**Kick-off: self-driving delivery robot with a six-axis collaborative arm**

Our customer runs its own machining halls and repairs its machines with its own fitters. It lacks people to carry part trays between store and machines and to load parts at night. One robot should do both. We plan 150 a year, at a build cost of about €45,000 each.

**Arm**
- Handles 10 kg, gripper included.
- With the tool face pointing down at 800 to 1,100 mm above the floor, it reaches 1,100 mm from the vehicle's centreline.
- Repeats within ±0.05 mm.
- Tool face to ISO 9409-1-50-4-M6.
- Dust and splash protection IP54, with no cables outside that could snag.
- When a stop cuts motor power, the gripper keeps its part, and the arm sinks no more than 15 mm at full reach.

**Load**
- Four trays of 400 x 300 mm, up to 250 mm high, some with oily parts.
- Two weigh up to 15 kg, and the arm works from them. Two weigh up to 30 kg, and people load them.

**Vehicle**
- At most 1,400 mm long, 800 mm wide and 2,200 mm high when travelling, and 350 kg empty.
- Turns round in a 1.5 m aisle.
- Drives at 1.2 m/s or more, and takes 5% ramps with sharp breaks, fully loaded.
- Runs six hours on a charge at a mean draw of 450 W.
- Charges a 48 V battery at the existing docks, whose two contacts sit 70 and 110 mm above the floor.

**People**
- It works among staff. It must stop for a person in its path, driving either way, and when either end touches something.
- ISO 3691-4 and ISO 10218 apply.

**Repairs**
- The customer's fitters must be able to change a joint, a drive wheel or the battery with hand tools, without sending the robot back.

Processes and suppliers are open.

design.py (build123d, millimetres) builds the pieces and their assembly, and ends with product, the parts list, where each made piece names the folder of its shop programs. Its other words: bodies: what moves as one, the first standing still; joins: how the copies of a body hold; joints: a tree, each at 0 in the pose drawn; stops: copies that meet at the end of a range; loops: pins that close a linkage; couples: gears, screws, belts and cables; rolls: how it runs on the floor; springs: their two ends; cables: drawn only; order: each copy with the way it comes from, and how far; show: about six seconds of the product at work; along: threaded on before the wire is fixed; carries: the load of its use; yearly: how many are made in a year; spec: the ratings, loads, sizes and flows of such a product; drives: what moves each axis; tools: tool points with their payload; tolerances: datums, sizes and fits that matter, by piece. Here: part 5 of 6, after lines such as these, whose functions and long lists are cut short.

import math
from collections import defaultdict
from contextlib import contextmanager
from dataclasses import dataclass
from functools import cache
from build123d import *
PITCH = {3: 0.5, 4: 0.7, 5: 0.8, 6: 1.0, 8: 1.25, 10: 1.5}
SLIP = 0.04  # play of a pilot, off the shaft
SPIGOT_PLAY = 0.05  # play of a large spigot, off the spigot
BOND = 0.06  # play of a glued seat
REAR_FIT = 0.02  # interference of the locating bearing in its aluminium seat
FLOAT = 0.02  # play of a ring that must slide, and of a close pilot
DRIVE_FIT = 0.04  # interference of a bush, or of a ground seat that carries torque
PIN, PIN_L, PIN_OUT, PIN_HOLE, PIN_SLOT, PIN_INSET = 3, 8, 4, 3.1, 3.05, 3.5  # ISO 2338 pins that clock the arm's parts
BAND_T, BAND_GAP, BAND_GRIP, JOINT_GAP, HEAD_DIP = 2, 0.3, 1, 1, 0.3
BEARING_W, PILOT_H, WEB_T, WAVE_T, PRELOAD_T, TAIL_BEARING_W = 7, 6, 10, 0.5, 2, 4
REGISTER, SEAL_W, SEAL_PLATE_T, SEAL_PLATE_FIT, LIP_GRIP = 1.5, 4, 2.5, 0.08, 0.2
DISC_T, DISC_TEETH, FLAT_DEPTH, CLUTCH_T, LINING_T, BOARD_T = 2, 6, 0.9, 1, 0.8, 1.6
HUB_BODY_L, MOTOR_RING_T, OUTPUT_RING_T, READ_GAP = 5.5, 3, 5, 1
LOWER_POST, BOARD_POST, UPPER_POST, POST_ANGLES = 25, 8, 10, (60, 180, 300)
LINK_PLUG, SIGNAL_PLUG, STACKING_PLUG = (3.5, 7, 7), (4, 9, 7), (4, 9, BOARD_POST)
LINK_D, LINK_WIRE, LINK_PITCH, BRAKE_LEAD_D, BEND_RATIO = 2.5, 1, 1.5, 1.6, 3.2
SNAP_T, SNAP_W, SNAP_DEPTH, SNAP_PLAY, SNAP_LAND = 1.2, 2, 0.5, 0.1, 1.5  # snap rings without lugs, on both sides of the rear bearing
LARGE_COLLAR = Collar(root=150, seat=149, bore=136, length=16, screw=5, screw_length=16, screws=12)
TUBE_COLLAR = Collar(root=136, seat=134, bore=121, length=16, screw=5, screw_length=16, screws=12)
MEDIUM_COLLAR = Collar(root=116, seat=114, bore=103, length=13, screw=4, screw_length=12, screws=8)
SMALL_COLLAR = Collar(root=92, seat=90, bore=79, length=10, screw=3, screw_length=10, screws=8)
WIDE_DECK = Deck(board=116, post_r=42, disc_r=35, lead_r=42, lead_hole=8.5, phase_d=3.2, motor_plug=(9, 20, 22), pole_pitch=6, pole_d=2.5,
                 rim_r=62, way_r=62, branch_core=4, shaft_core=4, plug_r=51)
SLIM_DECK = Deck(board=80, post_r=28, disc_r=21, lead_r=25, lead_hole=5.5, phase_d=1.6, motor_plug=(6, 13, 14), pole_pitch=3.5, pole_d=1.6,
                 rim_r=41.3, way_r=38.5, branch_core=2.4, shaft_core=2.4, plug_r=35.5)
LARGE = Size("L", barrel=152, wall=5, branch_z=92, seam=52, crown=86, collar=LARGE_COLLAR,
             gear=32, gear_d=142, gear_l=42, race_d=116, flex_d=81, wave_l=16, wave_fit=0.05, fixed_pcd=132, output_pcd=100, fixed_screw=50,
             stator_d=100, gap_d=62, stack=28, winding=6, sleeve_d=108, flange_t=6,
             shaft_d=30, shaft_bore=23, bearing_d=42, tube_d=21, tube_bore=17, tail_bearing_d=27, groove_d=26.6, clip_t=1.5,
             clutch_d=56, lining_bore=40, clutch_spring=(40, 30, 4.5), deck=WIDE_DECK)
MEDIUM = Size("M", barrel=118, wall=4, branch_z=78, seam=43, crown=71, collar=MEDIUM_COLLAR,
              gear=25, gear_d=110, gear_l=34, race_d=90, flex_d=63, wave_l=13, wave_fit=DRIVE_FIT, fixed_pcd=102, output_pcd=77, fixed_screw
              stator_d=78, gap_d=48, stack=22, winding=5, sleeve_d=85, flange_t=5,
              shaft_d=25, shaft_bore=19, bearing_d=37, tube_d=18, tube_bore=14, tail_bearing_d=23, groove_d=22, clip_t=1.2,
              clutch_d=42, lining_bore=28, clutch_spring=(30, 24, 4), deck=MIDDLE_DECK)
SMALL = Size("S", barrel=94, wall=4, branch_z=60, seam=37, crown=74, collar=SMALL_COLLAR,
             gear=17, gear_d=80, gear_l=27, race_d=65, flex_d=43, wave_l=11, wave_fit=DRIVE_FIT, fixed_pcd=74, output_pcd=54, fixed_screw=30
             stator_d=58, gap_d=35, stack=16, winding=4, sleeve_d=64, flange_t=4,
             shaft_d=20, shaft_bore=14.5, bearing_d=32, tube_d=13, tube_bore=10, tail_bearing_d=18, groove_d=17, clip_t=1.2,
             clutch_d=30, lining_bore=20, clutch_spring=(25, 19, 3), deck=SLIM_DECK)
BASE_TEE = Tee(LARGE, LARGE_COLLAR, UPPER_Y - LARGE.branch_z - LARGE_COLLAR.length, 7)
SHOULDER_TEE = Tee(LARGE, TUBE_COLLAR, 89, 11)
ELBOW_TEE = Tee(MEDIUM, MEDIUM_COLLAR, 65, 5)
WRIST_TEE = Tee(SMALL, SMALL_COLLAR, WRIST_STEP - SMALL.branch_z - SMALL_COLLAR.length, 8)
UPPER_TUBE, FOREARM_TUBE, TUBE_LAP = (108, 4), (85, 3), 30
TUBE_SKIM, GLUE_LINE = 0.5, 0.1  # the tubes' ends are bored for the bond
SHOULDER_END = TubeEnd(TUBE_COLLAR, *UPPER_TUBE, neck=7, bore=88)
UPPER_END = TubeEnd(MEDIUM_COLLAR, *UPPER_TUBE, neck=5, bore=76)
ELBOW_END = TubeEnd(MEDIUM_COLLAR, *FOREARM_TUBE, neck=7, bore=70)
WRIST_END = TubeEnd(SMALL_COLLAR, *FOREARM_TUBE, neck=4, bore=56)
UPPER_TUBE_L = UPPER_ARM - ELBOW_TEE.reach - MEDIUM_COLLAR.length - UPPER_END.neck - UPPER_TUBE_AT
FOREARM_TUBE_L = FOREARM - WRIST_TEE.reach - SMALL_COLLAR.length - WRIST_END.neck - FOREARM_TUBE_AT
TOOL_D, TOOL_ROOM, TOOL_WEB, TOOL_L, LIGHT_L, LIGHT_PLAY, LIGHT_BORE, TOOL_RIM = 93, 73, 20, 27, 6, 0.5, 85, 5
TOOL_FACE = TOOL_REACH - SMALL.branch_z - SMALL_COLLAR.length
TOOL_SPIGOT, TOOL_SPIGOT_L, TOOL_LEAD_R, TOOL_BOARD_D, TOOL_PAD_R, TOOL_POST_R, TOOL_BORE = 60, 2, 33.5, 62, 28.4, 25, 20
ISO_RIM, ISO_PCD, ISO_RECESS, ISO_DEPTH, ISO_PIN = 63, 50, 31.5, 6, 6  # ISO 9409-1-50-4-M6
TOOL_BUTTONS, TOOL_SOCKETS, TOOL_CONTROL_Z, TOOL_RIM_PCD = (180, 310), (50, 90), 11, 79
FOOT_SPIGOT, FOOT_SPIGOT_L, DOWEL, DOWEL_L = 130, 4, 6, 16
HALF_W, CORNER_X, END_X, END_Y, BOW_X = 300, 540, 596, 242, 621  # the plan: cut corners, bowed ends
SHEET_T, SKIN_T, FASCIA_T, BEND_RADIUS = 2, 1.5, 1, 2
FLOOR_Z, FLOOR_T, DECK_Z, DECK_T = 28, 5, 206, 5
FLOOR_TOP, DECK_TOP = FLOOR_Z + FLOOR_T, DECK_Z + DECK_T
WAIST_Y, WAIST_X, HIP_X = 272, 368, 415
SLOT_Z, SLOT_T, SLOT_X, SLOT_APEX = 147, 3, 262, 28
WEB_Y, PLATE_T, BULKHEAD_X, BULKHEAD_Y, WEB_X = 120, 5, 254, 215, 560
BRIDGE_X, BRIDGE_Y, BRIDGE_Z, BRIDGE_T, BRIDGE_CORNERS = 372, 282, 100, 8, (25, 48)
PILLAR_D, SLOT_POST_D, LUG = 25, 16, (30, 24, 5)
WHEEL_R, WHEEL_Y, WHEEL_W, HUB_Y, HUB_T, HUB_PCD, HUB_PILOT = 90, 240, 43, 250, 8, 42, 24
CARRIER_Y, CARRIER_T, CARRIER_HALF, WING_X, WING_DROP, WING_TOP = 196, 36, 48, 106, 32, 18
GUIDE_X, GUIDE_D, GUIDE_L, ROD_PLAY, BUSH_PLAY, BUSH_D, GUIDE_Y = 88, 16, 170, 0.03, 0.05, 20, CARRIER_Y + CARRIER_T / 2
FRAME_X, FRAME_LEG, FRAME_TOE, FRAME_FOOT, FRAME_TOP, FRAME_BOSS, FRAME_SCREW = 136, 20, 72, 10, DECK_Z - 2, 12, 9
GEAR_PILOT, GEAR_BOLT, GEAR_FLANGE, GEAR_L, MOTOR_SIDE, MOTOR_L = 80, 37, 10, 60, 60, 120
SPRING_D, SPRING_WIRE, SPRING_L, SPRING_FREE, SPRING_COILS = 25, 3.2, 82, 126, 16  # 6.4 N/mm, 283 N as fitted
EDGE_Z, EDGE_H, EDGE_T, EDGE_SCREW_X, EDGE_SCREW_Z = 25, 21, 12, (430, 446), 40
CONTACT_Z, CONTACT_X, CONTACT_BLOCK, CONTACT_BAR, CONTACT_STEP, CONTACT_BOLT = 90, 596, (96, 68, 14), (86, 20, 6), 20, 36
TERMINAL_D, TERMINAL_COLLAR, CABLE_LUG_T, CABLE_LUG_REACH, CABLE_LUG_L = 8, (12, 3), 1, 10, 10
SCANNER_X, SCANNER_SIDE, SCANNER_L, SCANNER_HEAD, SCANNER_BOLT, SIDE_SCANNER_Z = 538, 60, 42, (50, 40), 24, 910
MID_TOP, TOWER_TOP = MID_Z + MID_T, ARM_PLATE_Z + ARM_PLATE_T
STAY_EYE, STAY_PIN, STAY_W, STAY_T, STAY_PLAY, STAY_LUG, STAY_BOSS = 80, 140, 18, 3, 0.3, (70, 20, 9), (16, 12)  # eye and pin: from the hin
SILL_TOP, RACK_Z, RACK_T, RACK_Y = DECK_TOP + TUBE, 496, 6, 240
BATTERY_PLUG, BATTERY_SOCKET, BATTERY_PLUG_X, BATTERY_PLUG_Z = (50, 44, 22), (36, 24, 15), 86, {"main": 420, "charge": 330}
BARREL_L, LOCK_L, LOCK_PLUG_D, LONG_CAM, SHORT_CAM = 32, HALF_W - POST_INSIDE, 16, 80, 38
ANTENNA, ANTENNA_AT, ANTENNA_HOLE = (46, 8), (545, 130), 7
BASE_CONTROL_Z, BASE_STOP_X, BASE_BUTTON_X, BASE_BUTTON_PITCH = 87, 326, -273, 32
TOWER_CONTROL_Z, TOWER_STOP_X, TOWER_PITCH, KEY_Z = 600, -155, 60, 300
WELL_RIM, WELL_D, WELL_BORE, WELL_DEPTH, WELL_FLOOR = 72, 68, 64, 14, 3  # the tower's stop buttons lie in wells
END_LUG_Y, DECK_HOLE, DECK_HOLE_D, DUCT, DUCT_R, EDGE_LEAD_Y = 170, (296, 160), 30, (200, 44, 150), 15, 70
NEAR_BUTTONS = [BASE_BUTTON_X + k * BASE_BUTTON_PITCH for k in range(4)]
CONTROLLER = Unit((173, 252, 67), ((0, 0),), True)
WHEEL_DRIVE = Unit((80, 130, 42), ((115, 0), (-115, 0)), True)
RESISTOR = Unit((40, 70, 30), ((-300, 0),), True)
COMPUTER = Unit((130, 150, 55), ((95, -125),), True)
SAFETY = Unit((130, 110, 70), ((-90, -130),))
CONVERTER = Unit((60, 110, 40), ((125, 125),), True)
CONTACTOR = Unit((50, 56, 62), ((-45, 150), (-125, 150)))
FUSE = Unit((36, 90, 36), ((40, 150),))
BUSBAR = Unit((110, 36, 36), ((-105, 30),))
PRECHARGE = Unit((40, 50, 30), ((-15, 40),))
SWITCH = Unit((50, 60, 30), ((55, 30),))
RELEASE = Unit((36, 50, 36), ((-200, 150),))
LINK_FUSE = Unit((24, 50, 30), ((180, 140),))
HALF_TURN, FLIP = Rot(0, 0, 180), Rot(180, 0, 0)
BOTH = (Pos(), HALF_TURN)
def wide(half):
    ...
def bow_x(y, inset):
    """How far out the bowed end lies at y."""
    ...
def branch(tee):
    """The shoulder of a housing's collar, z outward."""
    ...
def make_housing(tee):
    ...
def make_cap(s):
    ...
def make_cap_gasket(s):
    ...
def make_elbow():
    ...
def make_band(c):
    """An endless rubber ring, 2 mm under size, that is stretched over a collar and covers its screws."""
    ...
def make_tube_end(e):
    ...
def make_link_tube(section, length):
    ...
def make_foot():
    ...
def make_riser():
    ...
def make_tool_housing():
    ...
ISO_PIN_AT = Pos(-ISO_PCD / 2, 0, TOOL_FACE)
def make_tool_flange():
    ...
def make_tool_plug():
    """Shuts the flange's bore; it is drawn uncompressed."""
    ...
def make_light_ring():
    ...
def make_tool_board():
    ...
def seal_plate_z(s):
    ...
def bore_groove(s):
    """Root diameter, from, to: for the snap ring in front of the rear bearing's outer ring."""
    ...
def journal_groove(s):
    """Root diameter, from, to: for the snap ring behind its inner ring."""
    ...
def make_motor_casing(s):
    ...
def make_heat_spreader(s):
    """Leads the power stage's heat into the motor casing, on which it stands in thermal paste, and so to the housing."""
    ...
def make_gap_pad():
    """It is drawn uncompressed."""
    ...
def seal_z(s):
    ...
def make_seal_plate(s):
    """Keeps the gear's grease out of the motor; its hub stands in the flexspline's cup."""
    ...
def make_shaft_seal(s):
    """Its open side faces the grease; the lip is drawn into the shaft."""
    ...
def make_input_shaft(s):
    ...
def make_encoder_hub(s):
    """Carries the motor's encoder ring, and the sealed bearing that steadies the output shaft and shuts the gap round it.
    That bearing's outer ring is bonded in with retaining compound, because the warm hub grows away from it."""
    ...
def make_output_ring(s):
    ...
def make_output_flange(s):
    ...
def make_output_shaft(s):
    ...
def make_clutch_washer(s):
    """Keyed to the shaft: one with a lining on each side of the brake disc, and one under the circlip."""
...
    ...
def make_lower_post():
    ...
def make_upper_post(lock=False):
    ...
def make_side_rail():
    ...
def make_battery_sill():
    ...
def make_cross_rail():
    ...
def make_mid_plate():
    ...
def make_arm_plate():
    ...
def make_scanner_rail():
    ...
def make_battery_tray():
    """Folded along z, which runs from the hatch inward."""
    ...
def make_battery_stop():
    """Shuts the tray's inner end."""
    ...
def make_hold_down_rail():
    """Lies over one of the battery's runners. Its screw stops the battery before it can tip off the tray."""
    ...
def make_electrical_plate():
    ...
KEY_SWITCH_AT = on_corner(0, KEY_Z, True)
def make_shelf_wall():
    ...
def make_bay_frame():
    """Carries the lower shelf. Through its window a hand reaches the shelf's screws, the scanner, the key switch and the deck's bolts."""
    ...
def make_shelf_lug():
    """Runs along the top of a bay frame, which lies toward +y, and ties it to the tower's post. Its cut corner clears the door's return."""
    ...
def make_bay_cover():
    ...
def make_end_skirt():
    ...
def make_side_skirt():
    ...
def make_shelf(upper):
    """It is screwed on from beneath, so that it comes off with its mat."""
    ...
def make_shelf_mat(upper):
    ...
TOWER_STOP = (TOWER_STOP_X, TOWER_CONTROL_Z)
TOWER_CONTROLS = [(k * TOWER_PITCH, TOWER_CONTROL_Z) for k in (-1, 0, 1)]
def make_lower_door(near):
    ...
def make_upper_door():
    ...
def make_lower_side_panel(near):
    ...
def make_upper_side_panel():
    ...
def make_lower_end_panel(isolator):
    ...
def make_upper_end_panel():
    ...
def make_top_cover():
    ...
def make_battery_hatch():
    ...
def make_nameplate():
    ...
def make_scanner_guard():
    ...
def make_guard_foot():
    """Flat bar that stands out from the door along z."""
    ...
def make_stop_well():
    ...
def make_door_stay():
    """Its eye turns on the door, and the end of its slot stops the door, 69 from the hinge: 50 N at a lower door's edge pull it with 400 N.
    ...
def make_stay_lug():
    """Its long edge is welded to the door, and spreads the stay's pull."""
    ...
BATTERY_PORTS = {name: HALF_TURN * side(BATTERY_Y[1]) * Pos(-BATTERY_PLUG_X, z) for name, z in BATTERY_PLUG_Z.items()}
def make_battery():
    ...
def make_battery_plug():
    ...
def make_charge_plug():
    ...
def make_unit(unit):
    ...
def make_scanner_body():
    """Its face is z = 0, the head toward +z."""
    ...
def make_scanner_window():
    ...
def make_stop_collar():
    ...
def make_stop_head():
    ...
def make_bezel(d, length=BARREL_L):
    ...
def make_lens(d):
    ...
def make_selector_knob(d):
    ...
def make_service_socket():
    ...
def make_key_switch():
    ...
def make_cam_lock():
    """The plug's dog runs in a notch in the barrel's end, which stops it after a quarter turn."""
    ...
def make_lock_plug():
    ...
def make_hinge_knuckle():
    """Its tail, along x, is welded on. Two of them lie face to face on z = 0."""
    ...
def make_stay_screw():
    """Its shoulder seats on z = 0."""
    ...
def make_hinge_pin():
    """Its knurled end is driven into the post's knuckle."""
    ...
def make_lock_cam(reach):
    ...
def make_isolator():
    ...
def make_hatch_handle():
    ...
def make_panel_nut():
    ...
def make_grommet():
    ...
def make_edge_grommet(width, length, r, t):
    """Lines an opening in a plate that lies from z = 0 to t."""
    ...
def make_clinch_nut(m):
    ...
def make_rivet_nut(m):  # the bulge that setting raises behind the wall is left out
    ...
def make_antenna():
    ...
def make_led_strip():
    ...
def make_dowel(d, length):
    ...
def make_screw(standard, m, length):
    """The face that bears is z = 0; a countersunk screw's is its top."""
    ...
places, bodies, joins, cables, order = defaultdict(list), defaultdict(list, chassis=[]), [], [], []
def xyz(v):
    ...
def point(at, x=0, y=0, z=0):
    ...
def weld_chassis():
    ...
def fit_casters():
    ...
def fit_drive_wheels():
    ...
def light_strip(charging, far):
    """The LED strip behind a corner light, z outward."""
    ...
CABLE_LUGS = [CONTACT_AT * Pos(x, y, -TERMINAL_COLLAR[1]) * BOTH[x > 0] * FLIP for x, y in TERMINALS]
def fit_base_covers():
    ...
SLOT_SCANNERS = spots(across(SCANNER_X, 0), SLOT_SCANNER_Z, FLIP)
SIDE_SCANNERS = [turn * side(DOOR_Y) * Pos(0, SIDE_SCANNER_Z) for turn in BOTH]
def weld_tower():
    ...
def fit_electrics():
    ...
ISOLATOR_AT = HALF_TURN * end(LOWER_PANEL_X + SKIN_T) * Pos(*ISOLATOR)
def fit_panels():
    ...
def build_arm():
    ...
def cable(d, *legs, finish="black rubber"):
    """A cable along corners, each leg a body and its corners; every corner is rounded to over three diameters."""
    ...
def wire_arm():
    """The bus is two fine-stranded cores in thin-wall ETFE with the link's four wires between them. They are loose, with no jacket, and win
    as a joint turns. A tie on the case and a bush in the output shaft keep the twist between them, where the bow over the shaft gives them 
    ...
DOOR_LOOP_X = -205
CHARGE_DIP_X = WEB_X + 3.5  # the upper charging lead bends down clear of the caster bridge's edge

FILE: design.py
def wire_vehicle():
    rack = RACK_Z + RACK_T
    run = lambda d, *points, **more: cable(d, ("chassis", *points), **more)
    top = lambda unit, dx, dy, k=0, z=rack: Vector(unit.spots[k][0] + dx, unit.spots[k][1] + dy, z + unit.size[2])
    level = lambda p, z: Vector(Vector(p).X, Vector(p).Y, z)
    arch = lambda a, z, b: (a, level(a, z), level(b, z), b)
    power = dict(finish="orange rubber")
    lanes = {sign: iter([(sign * x, y) for x in (DUCT[0] + 14, DUCT[0] + 5) for y in range(-60, 5, 9)]) for sign in (1, -1)}
    terminals = iter([top(SAFETY, dx, dy) for dy in (-44, -15, 15, 44) for dx in range(-56, 57, 14)])

    ports = iter([top(SWITCH, dx, dy) for dx in (-12, 12) for dy in (-21, -7, 7, 21)])

    def down_to(terminal, d, *points, first=()):
        """Along at the last corner's height, and down onto a terminal; first: a leg on a body that moves."""
        cable(d, *first, ("chassis", *points, level(terminal, Vector(points[-1]).Z), terminal))

    def to_safety(d, *points, first=()):
        down_to(next(terminals), d, *points, first=first)

    def up_duct(d, sign, *points, to=None, first=()):
        x, y = next(lanes[sign])
        down_to(to or next(terminals), d, *points, (x, y, Vector(points[-1]).Z), (x, y, 612), first=first)

    def off_door(d, turn, body, control_at, terminal):
        """Along the door to its hinge side, and in a hanging loop to the frame."""
        (x, z), y = control_at, BARREL_L + WELL_DEPTH + 16 - HALF_W
        along = [(x, BARREL_L + WELL_DEPTH * (control_at == TOWER_STOP) - HALF_W, z), (x, y, z), (DOOR_LOOP_X, y, z), (DOOR_LOOP_X, y, z - 70)]
        loop = [(DOOR_LOOP_X, 100 - HALF_W, z - 70), (DOOR_LOOP_X, 100 - HALF_W, z + 20)]
        down_to(terminal, d, *(point(turn, *p) for p in loop), first=[(body, *(point(turn, *p) for p in along))])

    # 48 V: battery, fuse, isolator, two contactors, busbar, drives
    lug = lambda dy: point(ISOLATOR_AT, 0, dy, -BARREL_L)
    pole = lambda port, up: point(BATTERY_PORTS[port], -BATTERY_PLUG[0] / 2, up, BATTERY_PLUG[2] / 2)
    for up, x, y, z, terminal, colour in ((10, DUCT[0] - 8, 55, 600, top(FUSE, 0, 30), power), (-10, DUCT[0] + 8, 40, 645, top(BUSBAR, 0, 0), {})):
        a = pole("main", up)
        run(9, a, (x, a.Y, a.Z), *arch((x, y, a.Z), z, terminal), **colour)
    run(9, top(FUSE, 0, -30), level(top(FUSE, 0, -30), lug(5).Z), lug(5) + Vector(110, 0, 0), lug(5), **power)
    run(9, lug(-5), lug(-5) + Vector(50, 0, 0), level(top(CONTACTOR, 0, -16), lug(-5).Z), top(CONTACTOR, 0, -16), **power)
    run(9, *arch(top(CONTACTOR, 0, 16), 595, top(CONTACTOR, 0, 16, 1)), **power)
    run(9, *arch(top(CONTACTOR, 0, -16, 1), 595, top(BUSBAR, -20, 0)), **power)
    for dx, dy, z, x, colour in ((40, 0, 630, -65, power), (50, -10, 678, -52, {})):
        feed = top(CONTROLLER, x, -100, z=MID_TOP)
        run(8, *arch(top(BUSBAR, dx, dy), z, (x, -195, 0))[:3], (x, -195, feed.Z + 40), level(feed, feed.Z + 40), feed, **colour)
    for k, (sign, dx, body) in enumerate(((1, 20, "right carrier"), (-1, -45, "left carrier"))):
        for dy, colour in ((0, power), (-10, {})):
            inlet, duct = top(WHEEL_DRIVE, 0, 50 + dy, k, FLOOR_TOP), (sign * (DUCT[0] - 10), 30 + dy, 0)
            run(6, *arch(top(BUSBAR, dx, dy), 580, duct)[:3], level(duct, 125), level(inlet, 125), inlet, **colour)
        for d, x, y, z in ((6, -20, 70, 165), (4, 0, 50, 150)):
            a, a_up, b_up, b = arch(top(WHEEL_DRIVE, sign * x, -50, k, FLOOR_TOP), z, (0, -sign * y, WHEEL_R + MOTOR_SIDE / 2))
            cable(d, ("chassis", a, a_up), (body, b_up, b))
        bus, duct = top(WHEEL_DRIVE, sign * 20, -50, k, FLOOR_TOP), (sign * (DUCT[0] - 12), -50, 0)
        run(4, *arch(top(COMPUTER, -30 + sign * 10, 60), 590, duct)[:3], level(duct, 110), level(bus, 110), bus)
        safe, coil = top(WHEEL_DRIVE, sign * 30, -20, k, FLOOR_TOP), Vector(0, -sign * 30, WHEEL_R + MOTOR_SIDE / 2)
        up_duct(4, sign, safe, level(safe, 135))
        up_duct(3, sign, (sign * 120, -sign * 30, 175), to=top(RELEASE, sign * 10, -15), first=[(body, coil, level(coil, 175))])
    for dy, colour in ((4, power), (-4, {})):
        run(4, *arch(top(WHEEL_DRIVE, -25, 50 + dy, 1, FLOOR_TOP), 110, top(RESISTOR, 0, 26 + dy, z=FLOOR_TOP)), **colour)
    for lug_at in CABLE_LUGS:
        _, y, z = start = point(lug_at, CABLE_LUG_REACH, 0, CABLE_LUG_L)
        dip = [(CHARGE_DIP_X, y, z), (CHARGE_DIP_X, y, 70)] if z > CONTACT_Z else []
        a, x = pole("charge", math.copysign(7.5, -y)), DUCT[0] - 4
        run(6, start, *dip, (x, y, 70), (x, y, a.Z), (x, a.Y, a.Z), a, **(power if y > 0 else {}))
    for dx, dy in ((8, 16), (-8, -16)):  # the precharge resistor and its relay bridge the second contactor only
        run(3, *arch(top(PRECHARGE, dx, 15), 576, top(CONTACTOR, 8, dy, 1)), **power)
    # 24 V and signals
    run(5, *arch(top(CONTACTOR, 16, -16), 590, top(CONVERTER, 0, -42)), **power)
    run(5, *arch(top(BUSBAR, 10, 10), 585, top(CONVERTER, 18, -42)))
    run(4, *arch(top(CONVERTER, 20, -5), 560, top(LINK_FUSE, 0, -18)))
    for a, y, dx in ((top(LINK_FUSE, 0, 18), 200, 40), (top(COMPUTER, -40, -40), -200, 25)):
        b = top(CONTROLLER, dx, y / 2, z=MID_TOP)
        run(4, *arch(a, 640, (dx, y, 0))[:3], (dx, y, b.Z + 25), level(b, b.Z + 25), b)
    run(4, *arch(top(CONVERTER, -15, 42), 575, top(COMPUTER, 15, 60)))
    run(3, *arch(top(CONVERTER, -20, 20), 570, top(SWITCH, 0, 25)))
    run(4, *arch(top(CONVERTER, 20, 20), 630, top(RELEASE, 0, 18)))
    down_to(next(ports), 4, top(COMPUTER, 0, 62), level(top(COMPUTER, 0, 62), 580))
    for a in (top(CONVERTER, 15, 42), top(CONTACTOR, -16, 0), top(CONTACTOR, -16, 0, 1), top(COMPUTER, -40, -60), top(PRECHARGE, 0, -15), top(RELEASE, 0, 0)):
        to_safety(4, a, level(a, 602))
    for dx in (-35, -15):
        a = top(CONTROLLER, dx, -100, z=MID_TOP)
        to_safety(4, *arch(a, a.Z + 25, (dx, -215, 0))[:3], (dx, -215, 640))
    for at in SIDE_SCANNERS:
        to_safety(4, point(at, z=-SCANNER_L), point(at, z=-100), level(point(at, z=-100), 622))
        down_to(next(ports), 4, point(at, 0, -4.5, -SCANNER_L), point(at, 0, -4.5, -88), level(point(at, z=-88), 630))
    for at in (TOWER_STOP, *TOWER_CONTROLS[:2]):
        off_door(4, Pos(), "near lower door", at, next(terminals))
    off_door(4, Pos(), "near lower door", TOWER_CONTROLS[2], next(ports))
    off_door(4, HALF_TURN, "far lower door", TOWER_STOP, next(terminals))
    for (sign, turn), scanner in zip(zip((1, -1), BOTH), SLOT_SCANNERS):
        up_duct(5, sign, point(scanner, z=-SCANNER_L), point(scanner, z=-SCANNER_L - 35))
        up_duct(4, sign, point(scanner, 0, 12, -SCANNER_L), point(scanner, 0, 12, -SCANNER_L - 25), to=next(ports))
        up_duct(3, sign, point(turn, *ANTENNA_AT, DECK_Z), point(turn, *ANTENNA_AT, SILL_TOP + 20), to=top(COMPUTER, 45 + sign * 8, 62))
        key = turn * KEY_SWITCH_AT
        up_duct(3, sign, point(key, z=-BARREL_L), point(key, z=-BARREL_L - 15), point(turn, 480, 235, KEY_Z), to=top(RELEASE, sign * 10, 8))
        up_duct(3, sign, *(point(turn, *p) for p in ((bow_x(EDGE_LEAD_Y, FASCIA_T), EDGE_LEAD_Y, EDGE_SCREW_Z),
                                                     (WEB_X + 10, EDGE_LEAD_Y, EDGE_SCREW_Z), (530, 45, RIB_Z + 8), (280, 45, RIB_Z + 8))))
        for y in (1, -1):
            drop = lambda dx, dy, z: [(sign * (DECK_HOLE[0] + dx), y * (DECK_HOLE[1] + dy), h) for h in (z, SILL_TOP + 20)]
            up_duct(4, sign, *[(sign * BASE_STOP_X, y * (WAIST_Y - BARREL_L - back), BASE_CONTROL_Z) for back in (0, 30)], *drop(0, 6, BASE_CONTROL_Z))
            strip = light_strip(sign > 0, y * sign > 0) * Pos(0 if sign > 0 else 15, 0)
            up_duct(3, sign, point(strip, z=-3), point(strip, z=-45), *drop(7, -3, strip.position.Z))
            if sign < 0:
                buttons = [(x, y * (WAIST_Y - BARREL_L), BASE_CONTROL_Z) for x in NEAR_BUTTONS[: 4 if y < 0 else 1]]
                up_duct(3, sign, Vector(buttons[0]) - Vector(5, 0, 0), Vector(buttons[0]) - Vector(5, y * 35, 0), *drop(-7, -3, BASE_CONTROL_Z))
                for a, b in zip(buttons, buttons[1:]):
                    run(2.5, *(Vector(p) + Vector(dx, -y * back, 0) for p, dx, back in ((a, 5, 0), (a, 5, 14), (b, -5, 14), (b, -5, 0))))


weld_chassis()
fit_casters()
fit_drive_wheels()
fit_base_covers()
weld_tower()
fit_electrics()
fit_panels()
build_arm()
wire_arm()
wire_vehicle()


def placed(piece, shape):
    return [at * shape for at in places[piece]]


def thread(male, d, at, length, pitch=None):
    """A bought part's thread, from a place along its -z."""
    return {"male": male, "d": d, "pitch": pitch or PITCH[d], "from": xyz(at.position), "to": xyz(point(at, z=-length))}


def made(folder, material, finish, **more):
    return {"folder": folder, "material": material, "finish": finish, **more}


def bought(name, material, finish, grams, **more):
    return {"bought": name, "material": material, "finish": finish, "grams": grams, **more}


def fits(face, rim, band, *more, levels=()):
    """The face that a piece bears on, the register that centres it, and further round faces: (a point on it, band, and its position's zone if it has one).
    levels: (a point on a plane face, plus or minus)."""
    features = [{"at": xyz(at), "size": size, "ra": 1.6, **dict(zip(["position"], zone))} for at, size, *zone in ((rim, band), *more)]
    return {"general": "ISO 2768-mK", "datums": [xyz(face), xyz(rim)], "features": features + [{"at": xyz(at), "place": band} for at, band in levels]}


def on_collar(c, at, d):
    """A point on a collar's bore or on a spigot, between its screws."""
    return point(at, -d / 2, 0, c.length / 2)


def collar_fit(c, at, *more):
    return fits(point(at, -(c.bore + c.seat) / 4, 0, c.length - JOINT_GAP), on_collar(c, at, c.bore), "H8", *more)


def housing_fit(tee):
    s = tee.size
    return fits((s.seat_d / 2 - 1, 0, s.seat_z), (s.seat_d / 2, 0, s.gear_l + 1), "H8", (on_collar(tee.collar, branch(tee), tee.collar.bore), "H8"))


def casing_fit(s):
    return fits((s.gear_d / 2 - 1, 0, s.gear_l), ((s.race_d - FLOAT) / 2, 0, s.gear_l - 0.5), "h6", (((s.bearing_d - REAR_FIT) / 2, 0, s.rear_z + 3), "H6"),
                (((s.gear_d - SLIP) / 2, 0, s.gear_l + 1), "h7"), ((s.stator_d / 2 + 1, 0, s.gear_l), "H7"), ((s.stator_d / 2, 0, s.stack_z + 3), "H7"),
                levels=[((s.bearing_d / 2 - 1, 0, s.rear_z + BEARING_W), 0.03), (((s.bearing_d + SNAP_DEPTH) / 2, 0, bore_groove(s)[1]), 0.03)])


def seal_plate_fit(s):
    return fits((s.stator_d / 2 + 0.5, 0, seal_plate_z(s)), ((s.stator_d + 2 + SEAL_PLATE_FIT) / 2, 0, seal_plate_z(s) - 1), "h6",
                (((s.seal_d + 7) / 2, 0, seal_z(s) + SEAL_W / 2), "H8"))


def flange_fit(s):
    c = s.collar
    return fits((c.bore / 2 - 2, 0, 0), ((s.pilot_d - FLOAT) / 2, 0, 1), "h6", (((s.bearing_d + FLOAT) / 2, 0, 2), "H6"),
                (on_collar(c, Pos(0, 0, -c.length), c.bore - SPIGOT_PLAY), "h7"), ((s.tube_d / 2, 0, 4 - c.length), "H7"))


def tube_end_fit(e):
    c = e.collar
    return fits((c.seat / 2, 0, c.length), on_collar(c, Pos(), c.bore - SPIGOT_PLAY), "h7",
                ((e.tube / 2 - e.wall + TUBE_SKIM - GLUE_LINE, 0, c.length + e.neck + TUBE_LAP / 2), "h8"))


def link_tube_fit(section, length):
    seat = section[0] / 2 - section[1] + TUBE_SKIM
    return fits((section[0] / 2 - 1, 0, 0), (seat, 0, TUBE_LAP / 2), "H9", ((seat, 0, length - TUBE_LAP / 2), "H9"))


def input_shaft_fit(s):
    return fits((s.shaft_d / 2 + 1, 0, s.rear_z), (s.journal_d / 2, 0, s.rear_z + 3), "h5", ((s.journal_d / 2, 0, 3), "h5"),
                ((s.wave_seat_d / 2, 0, PILOT_H + 5), "h6"), ((s.shaft_d / 2 - 1, 0, s.shaft_end - 2), "h7"),
                ((s.shaft_d / 2 + 1.5, 0, s.stack_z + 3), "h7"), ((s.seal_d / 2, 0, seal_z(s) + 1), "h9"),
                levels=[(((s.shaft_d - SNAP_DEPTH) / 2, 0, journal_groove(s)[2]), 0.05)])


def output_shaft_fit(s):
    front = -s.collar.length
    return fits((s.tube_d / 2 + 1, 0, front + 1.5), ((s.tube_d + DRIVE_FIT) / 2, 0, front + 4), "h6", (((s.tail_d - FLOAT) / 2, 0, s.reader_z), "h6"))


def hub_fit(s):
    return fits((s.shaft_d / 2 - 1.2, 0, s.shaft_end), ((s.shaft_d - 2 + SLIP) / 2, 0, s.shaft_end - 2), "H7", (((s.tail_bearing_d + FLOAT) / 2, 0, s.reader_z), "H6"))


def tool_flange_fit():
    """ISO 9409-1: recess H7, rim h8, pin hole H7."""
    return fits((ISO_RIM / 2 - 2, 0, TOOL_FACE), (ISO_RECESS / 2, 0, TOOL_FACE - 3), "H7", ((ISO_RIM / 2, 0, TOOL_FACE - 3), "h8", 0.03),
                (point(ISO_PIN_AT, ISO_PIN / 2, 0, -3), "H7", 0.05), (((TOOL_SPIGOT - SPIGOT_PLAY) / 2, 0, TOOL_L), "h7", 0.05))


def carrier_fit():
    return fits((0, CARRIER_HALF - 4, CARRIER_T), (GEAR_PILOT / 2, 0, CARRIER_T / 2), "H7", *(((x + BUSH_D / 2, 0, CARRIER_T / 2), "H7", 0.03) for x in wide(GUIDE_X)))


def guide_frame_fit():
    first, *others = [(x + GUIDE_D / 2, y, CARRIER_T / 2) for y in (FLOOR_TOP + FRAME_FOOT / 2, FRAME_TOP - 5) for x in wide(GUIDE_X)]
    return fits((FRAME_X - FRAME_LEG, FLOOR_TOP, CARRIER_T / 2), first, "H7", *((at, "H7", 0.04) for at in others))


STEEL, SHEET, ALLOY, BENDING_ALLOY, CASTING = "mild steel S235", "steel DC01", "aluminium 6061-T6", "aluminium 5052-H32", "aluminium A356"
DARK, WHITE, BLUE_GREY, BLACK, CYAN = "#4c4d4f paint", "#e9e9e3 paint", "#b3becb paint", "#1f2022 paint", "#25d0dc plastic"
PANEL_THREAD = [thread(True, 22, Pos(), 12, 1)]

if __name__ == "__main__":
    assembly = Compound(children=[
        *placed("Floor plate", make_floor_plate()),  # Floor plate
        *placed("Web", make_web()),  # Web
        *placed("Bulkhead", make_bulkhead()),  # Bulkhead
        *placed("Caster bridge", make_caster_bridge()),  # Caster bridge
        *placed("Caster rib", make_caster_rib()),  # Caster rib
        *placed("Contact bracket", make_contact_bracket()),  # Contact bracket
        *placed("Cover lug", make_cover_lug()),  # Cover lug
        *placed("Cover post", make_cover_post()),  # Cover post
        *placed("Corner lug", make_corner_lug()),  # Corner lug
        *placed("Deck", make_deck()),  # Deck
        *placed("Mid plate", make_mid_plate()),  # Mid plate
        *placed("Arm plate", make_arm_plate()),  # Arm plate
        *placed("Scanner rail", make_scanner_rail()),  # Scanner rail
        *placed("Slot post", make_pillar(SLOT_POST_D, SLOT_Z - BRIDGE_Z - BRIDGE_T, 5)),  # Slot post
        *placed("Deck pillar", make_pillar(PILLAR_D, DECK_Z - FLOOR_TOP, 10)),  # Deck pillar
        *placed("Lower post", make_lower_post()),  # Lower post
        *placed("Upper post", make_upper_post()),  # Upper post
        *placed("Upper lock post", make_upper_post(True)),  # Upper lock post
        *placed("Side rail", make_side_rail()),  # Side rail
        *placed("Battery sill", make_battery_sill()),  # Battery sill
        *placed("Cross rail", make_cross_rail()),  # Cross rail
        *placed("Battery tray", make_battery_tray()),  # Battery tray
        *placed("Battery stop", make_battery_stop()),  # Battery stop
        *placed("Hold-down rail", make_hold_down_rail()),  # Hold-down rail
        *placed("Shelf wall", make_shelf_wall()),  # Shelf wall
        *placed("Bay frame", make_bay_frame()),  # Bay frame
        *placed("Shelf lug", make_shelf_lug()),  # Shelf lug
        *placed("Bay cover", make_bay_cover()),  # Bay cover
        *placed("Electrical plate", make_electrical_plate()),  # Electrical plate
        *placed("Wheel carrier", make_wheel_carrier()),  # Wheel carrier
        *placed("Guide frame", make_guide_frame()),  # Guide frame
        *placed("Guide rod", make_dowel(GUIDE_D - ROD_PLAY, GUIDE_L)),  # Guide rod
        *placed("Suspension spring", make_ring(SPRING_D, SPRING_D - 2 * SPRING_WIRE, SPRING_L)),  # Suspension spring
        *placed("Guide bush", make_ring(BUSH_D + DRIVE_FIT, GUIDE_D + BUSH_PLAY, WING_TOP + WING_DROP)),  # Guide bush
        *placed("Wheel motor", make_wheel_motor()),  # Wheel motor
        *placed("Wheel gearbox", make_gearbox()),  # Wheel gearbox
        *placed("Gearbox output", make_gearbox_output()),  # Gearbox output
        *placed("Wheel hub", make_wheel_hub()),  # Wheel hub
        *placed("Tyre", make_tyre()),  # Tyre
        *placed("Caster plate", make_caster_plate()),  # Caster plate
        *placed("Caster fork", make_caster_fork()),  # Caster fork
        *placed("Caster wheel", make_caster_wheel()),  # Caster wheel
        *placed("Near side cover", make_side_cover(True)),  # Near side cover
        *placed("Far side cover", make_side_cover(False)),  # Far side cover
        *placed("Charging end cover", make_end_cover(True)),  # Charging end cover
        *placed("Leading end cover", make_end_cover(False)),  # Leading end cover
        *placed("Charging slot floor", make_slot_floor(True)),  # Charging slot floor
        *placed("Leading slot floor", make_slot_floor(False)),  # Leading slot floor
        *placed("Vee slot wall", make_slot_wall()),  # Vee slot wall
        *placed("Corner light", make_corner_light()),  # Corner light
        *placed("Post light", make_post_light()),  # Post light
        *placed("LED strip", make_led_strip()),  # LED strip
        *placed("Wheel cap", make_wheel_cap()),  # Wheel cap
        *placed("Safety edge", make_safety_edge()),  # Safety edge
        *placed("Contact block", make_contact_block()),  # Contact block
        *placed("Charging contact", make_charging_contact()),  # Charging contact
        *placed("Terminal sleeve", make_terminal()),  # Terminal sleeve
        *placed("Cable lug", make_cable_lug()),  # Cable lug
        *placed("End skirt", make_end_skirt()),  # End skirt
        *placed("Side skirt", make_side_skirt()),  # Side skirt
        *placed("Lower shelf", make_shelf(False)),  # Lower shelf
        *placed("Lower shelf mat", make_shelf_mat(False)),  # Lower shelf mat
        *placed("Upper shelf", make_shelf(True)),  # Upper shelf
        *placed("Upper shelf mat", make_shelf_mat(True)),  # Upper shelf mat
        *placed("Near lower door", make_lower_door(True)),  # Near lower door
        *placed("Near side panel", make_lower_side_panel(True)),  # Near side panel
        *placed("Far lower door", make_lower_door(False)),  # Far lower door
        *placed("Far side panel", make_lower_side_panel(False)),  # Far side panel
        *placed("Upper door", make_upper_door()),  # Upper door
        *placed("Upper side panel", make_upper_side_panel()),  # Upper side panel
        *placed("Lower end panel", make_lower_end_panel(False)),  # Lower end panel
        *placed("Isolator end panel", make_lower_end_panel(True)),  # Isolator end panel
        *placed("Upper end panel", make_upper_end_panel()),  # Upper end panel
        *placed("Battery hatch", make_battery_hatch()),  # Battery hatch
        *placed("Nameplate", make_nameplate()),  # Nameplate
        *placed("Top cover", make_top_cover()),  # Top cover
        *placed("Scanner guard", make_scanner_guard()),  # Scanner guard
        *placed("Guard foot", make_guard_foot()),  # Guard foot
        *placed("Scanner hanger", make_scanner_hanger()),  # Scanner hanger
        *placed("Stop well", make_stop_well()),  # Stop well
        *placed("Scanner", make_scanner_body()),  # Scanner
        *placed("Scanner window", make_scanner_window()),  # Scanner window
        *placed("Battery", make_battery()),  # Battery
        *placed("Arm controller", make_unit(CONTROLLER)),  # Arm controller
        *placed("Wheel servo drive", make_unit(WHEEL_DRIVE)),  # Wheel servo drive
        *placed("Braking resistor", make_unit(RESISTOR)),  # Braking resistor
        *placed("Navigation computer", make_unit(COMPUTER)),  # Navigation computer
        *placed("Safety controller", make_unit(SAFETY)),  # Safety controller
        *placed("DC converter", make_unit(CONVERTER)),  # DC converter
        *placed("Contactor", make_unit(CONTACTOR)),  # Contactor
        *placed("Main fuse", make_unit(FUSE)),  # Main fuse
        *placed("Busbar", make_unit(BUSBAR)),  # Busbar
        *placed("Precharge unit", make_unit(PRECHARGE)),  # Precharge unit
        *placed("Ethernet switch", make_unit(SWITCH)),  # Ethernet switch
        *placed("Brake release relay", make_unit(RELEASE)),  # Brake release relay
        *placed("Link fuse", make_unit(LINK_FUSE)),  # Link fuse
        *placed("Antenna", make_antenna()),  # Antenna
        *placed("Emergency stop collar", make_stop_collar()),  # Emergency stop collar
        *placed("Emergency stop button", make_stop_head()),  # Emergency stop button
        *placed("Button bezel", make_bezel(27)),  # Button bezel
        *placed("Selector bezel", make_bezel(27)),  # Selector bezel
        *placed("Start button", make_lens(27)),  # Start button
        *placed("Halt button", make_lens(27)),  # Halt button
        *placed("Reset button", make_lens(27)),  # Reset button
        *placed("Mode button", make_selector_knob(27)),  # Mode button
        *placed("Status lamp", make_lens(27)),  # Status lamp
        *placed("Power button", make_lens(27)),  # Power button
        *placed("Service socket", make_service_socket()),  # Service socket
        *placed("Cam lock", make_cam_lock()),  # Cam lock
        *placed("Lock plug", make_lock_plug()),  # Lock plug
        *placed("Hinge knuckle", make_hinge_knuckle()),  # Hinge knuckle
        *placed("Hinge pin", make_hinge_pin()),  # Hinge pin
        *placed("Door stay", make_door_stay()),  # Door stay
        *placed("Stay lug", make_stay_lug()),  # Stay lug
        *placed("Stay boss", make_ring(STAY_BOSS[0], 5, STAY_BOSS[1])),  # Stay boss
        *placed("Stay screw, thread lock", make_stay_screw()),  # Stay screw, thread lock
        *placed("Key switch", make_key_switch()),  # Key switch
        *placed("Long lock cam", make_lock_cam(LONG_CAM)),  # Long lock cam
        *placed("Short lock cam", make_lock_cam(SHORT_CAM)),  # Short lock cam
        *placed("Main isolator", make_isolator()),  # Main isolator
        *placed("Hatch handle", make_hatch_handle()),  # Hatch handle
        *placed("Panel nut", make_panel_nut()),  # Panel nut
        *placed("Lock washer", make_ring(10, 5.3, 1)),  # Lock washer
        *placed("Battery plug", make_battery_plug()),  # Battery plug
        *placed("Charge plug", make_charge_plug()),  # Charge plug
        *placed("Deck grommet", make_edge_grommet(DECK_HOLE_D, DECK_HOLE_D, DECK_HOLE_D / 2, DECK_T)),  # Deck grommet
        *placed("Duct grommet", make_edge_grommet(*DUCT[1:], DUCT_R, RACK_T)),  # Duct grommet
        *placed("Clinch nut M3", make_clinch_nut(3)),  # Clinch nut M3
        *placed("Clinch nut M4", make_clinch_nut(4)),  # Clinch nut M4
        *placed("Rivet nut M4", make_rivet_nut(4)),  # Rivet nut M4
        *placed("Rivet nut M5", make_rivet_nut(5)),  # Rivet nut M5
        *placed("Rivet nut M6", make_rivet_nut(6)),  # Rivet nut M6
        *placed("Pendant grommet", make_grommet()),  # Pendant grommet
        *placed("Riser", make_riser()),  # Riser
        *placed("Foot", make_foot()),  # Foot
        *placed("Dowel", make_dowel(DOWEL, DOWEL_L)),  # Dowel
        *placed("Clocking pin", make_dowel(PIN, PIN_L)),  # Clocking pin
        *placed("Base housing", make_housing(BASE_TEE)),  # Base housing
        *placed("Shoulder housing", make_housing(SHOULDER_TEE)),  # Shoulder housing
        *placed("Elbow housing", make_housing(ELBOW_TEE)),  # Elbow housing
        *placed("Wrist housing", make_housing(WRIST_TEE)),  # Wrist housing
        *placed("Elbow bend", make_elbow()),  # Elbow bend
        *placed("Large band", make_band(LARGE_COLLAR)),  # Large band
        *placed("Shoulder band", make_band(TUBE_COLLAR)),  # Shoulder band
        *placed("Medium band", make_band(MEDIUM_COLLAR)),  # Medium band
        *placed("Small band", make_band(SMALL_COLLAR)),  # Small band
        *placed("Shoulder tube end", make_tube_end(SHOULDER_END)),  # Shoulder tube end
        *placed("Upper tube end", make_tube_end(UPPER_END)),  # Upper tube end
        *placed("Elbow tube end", make_tube_end(ELBOW_END)),  # Elbow tube end
        *placed("Wrist tube end", make_tube_end(WRIST_END)),  # Wrist tube end
        *placed("Upper arm tube", make_link_tube(UPPER_TUBE, UPPER_TUBE_L)),  # Upper arm tube
        *placed("Forearm tube", make_link_tube(FOREARM_TUBE, FOREARM_TUBE_L)),  # Forearm tube
        *placed("Joint cap L", make_cap(LARGE)),  # Joint cap L
        *placed("Motor casing L", make_motor_casing(LARGE)),  # Motor casing L
        *placed("Input shaft L", make_input_shaft(LARGE)),  # Input shaft L
        *placed("Output flange L", make_output_flange(LARGE)),  # Output flange L
        *placed("Clutch washer L", make_clutch_washer(LARGE)),  # Clutch washer L
        *placed("Cap gasket L", make_cap_gasket(LARGE)),  # Cap gasket L
        *placed("Shaft liner L", make_shaft_liner(LARGE)),  # Shaft liner L
        *placed("Output shaft L", make_output_shaft(LARGE)),  # Output shaft L
        *placed("Brake disc L", make_brake_disc(LARGE)),  # Brake disc L
        *placed("Flexspline and outer bearing ring L", make_flexspline(LARGE)),  # Flexspline and outer bearing ring L
        *placed("Circular spline and inner bearing ring L", make_circular_spline(LARGE)),  # Circular spline and inner bearing ring L
        *placed("Wave generator L", make_wave_generator(LARGE)),  # Wave generator L
        *placed("Motor stator L", make_stator(LARGE)),  # Motor stator L
        *placed("Motor rotor L", make_ring(LARGE.gap_d - 0.4, LARGE.shaft_d + 3 + BOND, LARGE.stack)),  # Motor rotor L
        *placed("Bearing inner ring L", make_ring(LARGE.shaft_d + 3.8, LARGE.shaft_d, BEARING_W)),  # Bearing inner ring L
        *placed("Bearing outer ring L", make_ring(LARGE.bearing_d, LARGE.shaft_d + 4.3, BEARING_W)),  # Bearing outer ring L
        *placed("Bearing wave spring L", make_ring(LARGE.bearing_d - 0.4, LARGE.bearing_d - 6, PRELOAD_T)),  # Bearing wave spring L
        *placed("Clutch wave spring L", make_ring(*LARGE.clutch_spring)),  # Clutch wave spring L
        *placed("Friction lining L", make_ring(LARGE.clutch_d, LARGE.lining_bore, LINING_T)),  # Friction lining L
        *placed("Circlip L", make_circlip(LARGE)),  # Circlip L
        *placed("Bore snap ring L", make_snap_ring(bore_groove(LARGE)[0] - 2 * SNAP_W)),  # Bore snap ring L
        *placed("Shaft snap ring L", make_snap_ring(journal_groove(LARGE)[0])),  # Shaft snap ring L
        *placed("O-ring L", make_o_ring(LARGE)),  # O-ring L

        *placed("Motor encoder ring L", make_ring(LARGE.ring_d, LARGE.ring_seat_d, MOTOR_RING_T)),  # Motor encoder ring L
        *placed("Output encoder ring L", make_output_ring(LARGE)),  # Output encoder ring L
        *placed("Encoder hub L", make_encoder_hub(LARGE)),  # Encoder hub L
        *placed("Tail bearing inner ring L", make_ring(LARGE.tail_d + 2.6, LARGE.tail_d, TAIL_BEARING_W)),  # Tail bearing inner ring L
        *placed("Tail bearing outer ring L", make_ring(LARGE.tail_bearing_d, LARGE.tail_d + 3.1, TAIL_BEARING_W)),  # Tail bearing outer ring L
        *placed("Seal plate L", make_seal_plate(LARGE)),  # Seal plate L
        *placed("Shaft seal L", make_shaft_seal(LARGE)),  # Shaft seal L
        *placed("Lead grommet L", make_lead_grommet(LARGE.deck)),  # Lead grommet L
        *placed("Encoder reader L", make_encoder_reader(LARGE)),  # Encoder reader L
        *placed("Drive board L", make_drive_board(LARGE)),  # Drive board L
        *placed("Motor plug L", make_plug(LARGE.deck.motor_plug)),  # Motor plug L
        *placed("Cable holder L", make_cable_holder(LARGE.deck)),  # Cable holder L
        *placed("Cable bush L", make_cable_bush(LARGE, bus_row(LARGE.deck.shaft_core))),  # Cable bush L
        *placed("Heat spreader L", make_heat_spreader(LARGE)),  # Heat spreader L
        *placed("Joint cap M", make_cap(MEDIUM)),  # Joint cap M
        *placed("Motor casing M", make_motor_casing(MEDIUM)),  # Motor casing M
        *placed("Input shaft M", make_input_shaft(MEDIUM)),  # Input shaft M
        *placed("Output flange M", make_output_flange(MEDIUM)),  # Output flange M
        *placed("Clutch washer M", make_clutch_washer(MEDIUM)),  # Clutch washer M
        *placed("Cap gasket M", make_cap_gasket(MEDIUM)),  # Cap gasket M
        *placed("Shaft liner M", make_shaft_liner(MEDIUM)),  # Shaft liner M
        *placed("Output shaft M", make_output_shaft(MEDIUM)),  # Output shaft M
        *placed("Brake disc M", make_brake_disc(MEDIUM)),  # Brake disc M
        *placed("Flexspline and outer bearing ring M", make_flexspline(MEDIUM)),  # Flexspline and outer bearing ring M
        *placed("Circular spline and inner bearing ring M", make_circular_spline(MEDIUM)),  # Circular spline and inner bearing ring M
        *placed("Wave generator M", make_wave_generator(MEDIUM)),  # Wave generator M
        *placed("Motor stator M", make_stator(MEDIUM)),  # Motor stator M
        *placed("Motor rotor M", make_ring(MEDIUM.gap_d - 0.4, MEDIUM.shaft_d + 3 + BOND, MEDIUM.stack)),  # Motor rotor M
        *placed("Bearing inner ring M", make_ring(MEDIUM.shaft_d + 3.8, MEDIUM.shaft_d, BEARING_W)),  # Bearing inner ring M
        *placed("Bearing outer ring M", make_ring(MEDIUM.bearing_d, MEDIUM.shaft_d + 4.3, BEARING_W)),  # Bearing outer ring M
        *placed("Bearing wave spring M", make_ring(MEDIUM.bearing_d - 0.4, MEDIUM.bearing_d - 6, PRELOAD_T)),  # Bearing wave spring M
        *placed("Clutch wave spring M", make_ring(*MEDIUM.clutch_spring)),  # Clutch wave spring M
        *placed("Friction lining M", make_ring(MEDIUM.clutch_d, MEDIUM.lining_bore, LINING_T)),  # Friction lining M
        *placed("Circlip M", make_circlip(MEDIUM)),  # Circlip M
        *placed("Bore snap ring M", make_snap_ring(bore_groove(MEDIUM)[0] - 2 * SNAP_W)),  # Bore snap ring M
        *placed("Shaft snap ring M", make_snap_ring(journal_groove(MEDIUM)[0])),  # Shaft snap ring M
        *placed("O-ring M", make_o_ring(MEDIUM)),  # O-ring M
        *placed("Motor encoder ring M", make_ring(MEDIUM.ring_d, MEDIUM.ring_seat_d, MOTOR_RING_T)),  # Motor encoder ring M
        *placed("Output encoder ring M", make_output_ring(MEDIUM)),  # Output encoder ring M
        *placed("Encoder hub M", make_encoder_hub(MEDIUM)),  # Encoder hub M
        *placed("Tail bearing inner ring M", make_ring(MEDIUM.tail_d + 2.6, MEDIUM.tail_d, TAIL_BEARING_W)),  # Tail bearing inner ring M
        *placed("Tail bearing outer ring M", make_ring(MEDIUM.tail_bearing_d, MEDIUM.tail_d + 3.1, TAIL_BEARING_W)),  # Tail bearing outer ring M
        *placed("Seal plate M", make_seal_plate(MEDIUM)),  # Seal plate M
        *placed("Shaft seal M", make_shaft_seal(MEDIUM)),  # Shaft seal M
        *placed("Lead grommet M", make_lead_grommet(MEDIUM.deck)),  # Lead grommet M
        *placed("Encoder reader M", make_encoder_reader(MEDIUM)),  # Encoder reader M
        *placed("Drive board M", make_drive_board(MEDIUM)),  # Drive board M
        *placed("Motor plug M", make_plug(MEDIUM.deck.motor_plug)),  # Motor plug M
        *placed("Cable holder M", make_cable_holder(MEDIUM.deck)),  # Cable holder M
        *placed("Cable bush M", make_cable_bush(MEDIUM, bus_row(MEDIUM.deck.shaft_core))),  # Cable bush M
        *placed("Heat spreader M", make_heat_spreader(MEDIUM)),  # Heat spreader M
        *placed("Joint cap S", make_cap(SMALL)),  # Joint cap S
        *placed("Motor casing S", make_motor_casing(SMALL)),  # Motor casing S
        *placed("Input shaft S", make_input_shaft(SMALL)),  # Input shaft S
        *placed("Output flange S", make_output_flange(SMALL)),  # Output flange S
        *placed("Clutch washer S", make_clutch_washer(SMALL)),  # Clutch washer S
        *placed("Cap gasket S", make_cap_gasket(SMALL)),  # Cap gasket S
        *placed("Shaft liner S", make_shaft_liner(SMALL)),  # Shaft liner S
        *placed("Output shaft S", make_output_shaft(SMALL)),  # Output shaft S
        *placed("Brake disc S", make_brake_disc(SMALL)),  # Brake disc S
        *placed("Flexspline and outer bearing ring S", make_flexspline(SMALL)),  # Flexspline and outer bearing ring S
        *placed("Circular spline and inner bearing ring S", make_circular_spline(SMALL)),  # Circular spline and inner bearing ring S
        *placed("Wave generator S", make_wave_generator(SMALL)),  # Wave generator S
        *placed("Motor stator S", make_stator(SMALL)),  # Motor stator S
        *placed("Motor rotor S", make_ring(SMALL.gap_d - 0.4, SMALL.shaft_d + 3 + BOND, SMALL.stack)),  # Motor rotor S
        *placed("Bearing inner ring S", make_ring(SMALL.shaft_d + 3.8, SMALL.shaft_d, BEARING_W)),  # Bearing inner ring S
        *placed("Bearing outer ring S", make_ring(SMALL.bearing_d, SMALL.shaft_d + 4.3, BEARING_W)),  # Bearing outer ring S
        *placed("Bearing wave spring S", make_ring(SMALL.bearing_d - 0.4, SMALL.bearing_d - 6, PRELOAD_T)),  # Bearing wave spring S
        *placed("Clutch wave spring S", make_ring(*SMALL.clutch_spring)),  # Clutch wave spring S
        *placed("Friction lining S", make_ring(SMALL.clutch_d, SMALL.lining_bore, LINING_T)),  # Friction lining S
        *placed("Circlip S", make_circlip(SMALL)),  # Circlip S
        *placed("Bore snap ring S", make_snap_ring(bore_groove(SMALL)[0] - 2 * SNAP_W)),  # Bore snap ring S
        *placed("Shaft snap ring S", make_snap_ring(journal_groove(SMALL)[0])),  # Shaft snap ring S
        *placed("O-ring S", make_o_ring(SMALL)),  # O-ring S
        *placed("Motor encoder ring S", make_ring(SMALL.ring_d, SMALL.ring_seat_d, MOTOR_RING_T)),  # Motor encoder ring S
        *placed("Output encoder ring S", make_output_ring(SMALL)),  # Output encoder ring S
        *placed("Encoder hub S", make_encoder_hub(SMALL)),  # Encoder hub S
        *placed("Tail bearing inner ring S", make_ring(SMALL.tail_d + 2.6, SMALL.tail_d, TAIL_BEARING_W)),  # Tail bearing inner ring S
        *placed("Tail bearing outer ring S", make_ring(SMALL.tail_bearing_d, SMALL.tail_d + 3.1, TAIL_BEARING_W)),  # Tail bearing outer ring S
        *placed("Seal plate S", make_seal_plate(SMALL)),  # Seal plate S
        *placed("Shaft seal S", make_shaft_seal(SMALL)),  # Shaft seal S
        *placed("Lead grommet S", make_lead_grommet(SMALL.deck)),  # Lead grommet S
        *placed("Encoder reader S", make_encoder_reader(SMALL)),  # Encoder reader S
        *placed("Drive board S", make_drive_board(SMALL)),  # Drive board S
        *placed("Motor plug S", make_plug(SMALL.deck.motor_plug)),  # Motor plug S
        *placed("Cable holder S", make_cable_holder(SMALL.deck)),  # Cable holder S
        *placed("Cable bush S", make_cable_bush(SMALL, bus_row(SMALL.deck.shaft_core))),  # Cable bush S
        *placed("Tool cable bush", make_cable_bush(SMALL, LINK_ROW)),  # Tool cable bush
        *placed("Shoulder cable tie", make_cable_tie(WIDE_DECK, WIDE_DECK.shaft_core)),  # Shoulder cable tie
        *placed("Cable tie", make_cable_tie(SLIM_DECK, SLIM_DECK.shaft_core)),  # Cable tie
        *placed("Tool cable tie", make_cable_tie(SLIM_DECK, LINK_WIRE)),  # Tool cable tie
        *placed("Gap pad", make_gap_pad()),  # Gap pad
        *placed("Base clutch wave spring", make_ring(*LARGE.clutch_spring)),  # Base clutch wave spring
        *placed("Spring washer M4", make_ring(9, 4.3, WAVE_T)),  # Spring washer M4
        *placed("Spring washer M5", make_ring(10, 5.3, WAVE_T)),  # Spring washer M5
        *placed("Brake solenoid", make_brake_solenoid()),  # Brake solenoid
        *placed("Long standoff", make_standoff(LOWER_POST)),  # Long standoff
        *placed("Short standoff", make_standoff(UPPER_POST)),  # Short standoff
        *placed("Board standoff", make_standoff(BOARD_POST)),  # Board standoff
        *placed("Bus plug", make_bus_plug()),  # Bus plug
        *placed("Link plug", make_plug(LINK_PLUG)),  # Link plug
        *placed("Angled link plug", make_angled_plug()),  # Angled link plug
        *placed("Stacking plug", make_plug(STACKING_PLUG)),  # Stacking plug
        *placed("Signal plug", make_plug(SIGNAL_PLUG)),  # Signal plug
        *placed("Tool housing", make_tool_housing()),  # Tool housing
        *placed("Tool flange", make_tool_flange()),  # Tool flange
        *placed("Light ring", make_light_ring()),  # Light ring
        *placed("Tool plug", make_tool_plug()),  # Tool plug
        *placed("LED ring", make_ring(TOOL_RIM_PCD - 5, 2 * TOOL_LEAD_R - 3, 2)),  # LED ring
        *placed("Tool board", make_tool_board()),  # Tool board
        *placed("Teach button", make_tool_control(14, 3)),  # Teach button
        *placed("Tool socket", make_tool_control(10, 4, 7)),  # Tool socket
        *placed("Button screw M3x4, thread lock", make_screw("ISO7380", 3, 4)),  # Button screw M3x4, thread lock
        *placed("Button screw M3x6, thread lock", make_screw("ISO7380", 3, 6)),  # Button screw M3x6, thread lock
        *placed("Button screw M3x6, nylon patch", make_screw("ISO7380", 3, 6)),  # Button screw M3x6, nylon patch
        *placed("Button screw M3x10, thread lock", make_screw("ISO7380", 3, 10)),  # Button screw M3x10, thread lock
        *placed("Button screw M4x6, thread lock", make_screw("ISO7380", 4, 6)),  # Button screw M4x6, thread lock
        *placed("Button screw M4x6, nylon patch", make_screw("ISO7380", 4, 6)),  # Button screw M4x6, nylon patch
        *placed("Button screw M4x8, thread lock", make_screw("ISO7380", 4, 8)),  # Button screw M4x8, thread lock
        *placed("Button screw M4x8, nylon patch", make_screw("ISO7380", 4, 8)),  # Button screw M4x8, nylon patch
        *placed("Button screw M4x10", make_screw("ISO7380", 4, 10)),  # Button screw M4x10
        *placed("Button screw M4x10, thread lock", make_screw("ISO7380", 4, 10)),  # Button screw M4x10, thread lock
        *placed("Button screw M4x12, thread lock", make_screw("ISO7380", 4, 12)),  # Button screw M4x12, thread lock
        *placed("Button screw M4x16", make_screw("ISO7380", 4, 16)),  # Button screw M4x16
        *placed("Button screw M4x20", make_screw("ISO7380", 4, 20)),  # Button screw M4x20
        *placed("Button screw M5x8, thread lock", make_screw("ISO7380", 5, 8)),  # Button screw M5x8, thread lock
        *placed("Button screw M5x12, thread lock", make_screw("ISO7380", 5, 12)),  # Button screw M5x12, thread lock
        *placed("Button screw M5x16", make_screw("ISO7380", 5, 16)),  # Button screw M5x16
        *placed("Button screw M5x16, thread lock", make_screw("ISO7380", 5, 16)),  # Button screw M5x16, thread lock
        *placed("Cap screw M3x8, thread lock", make_screw("ISO4762", 3, 8)),  # Cap screw M3x8, thread lock
        *placed("Cap screw M3x12, nylon patch", make_screw("ISO4762", 3, 12)),  # Cap screw M3x12, nylon patch
        *placed("Cap screw M3x16, thread lock", make_screw("ISO4762", 3, 16)),  # Cap screw M3x16, thread lock
        *placed("Cap screw M3x30, thread lock", make_screw("ISO4762", 3, 30)),  # Cap screw M3x30, thread lock
        *placed("Cap screw M3x35, thread lock", make_screw("ISO4762", 3, 35)),  # Cap screw M3x35, thread lock
        *placed("Cap screw M4x20, thread lock", make_screw("ISO4762", 4, 20)),  # Cap screw M4x20, thread lock
        *placed("Cap screw M4x40, thread lock", make_screw("ISO4762", 4, 40)),  # Cap screw M4x40, thread lock
        *placed("Cap screw M5x12, thread lock", make_screw("ISO4762", 5, 12)),  # Cap screw M5x12, thread lock
        *placed("Cap screw M5x25, thread lock", make_screw("ISO4762", 5, 25)),  # Cap screw M5x25, thread lock
        *placed("Cap screw M5x50, thread lock", make_screw("ISO4762", 5, 50)),  # Cap screw M5x50, thread lock
        *placed("Cap screw M6x12", make_screw("ISO4762", 6, 12)),  # Cap screw M6x12
        *placed("Cap screw M6x20, thread lock", make_screw("ISO4762", 6, 20)),  # Cap screw M6x20, thread lock
        *placed("Cap screw M6x25, thread lock", make_screw("ISO4762", 6, 25)),  # Cap screw M6x25, thread lock
        *placed("Cap screw M8x12, thread lock", make_screw("ISO4762", 8, 12)),  # Cap screw M8x12, thread lock
        *placed("Cap screw M8x20, thread lock", make_screw("ISO4762", 8, 20)),  # Cap screw M8x20, thread lock
        *placed("Cap screw M8x25, thread lock", make_screw("ISO4762", 8, 25)),  # Cap screw M8x25, thread lock
        *placed("Cap screw M10x25, thread lock", make_screw("ISO4762", 10, 25)),  # Cap screw M10x25, thread lock
        *placed("Cap screw M10x35, thread lock", make_screw("ISO4762", 10, 35)),  # Cap screw M10x35, thread lock
        *placed("Countersunk screw M3x10, thread lock", make_screw("ISO10642", 3, 10)),  # Countersunk screw M3x10, thread lock
        *placed("Countersunk screw M3x16, nylon patch", make_screw("ISO10642", 3, 16)),  # Countersunk screw M3x16, nylon patch
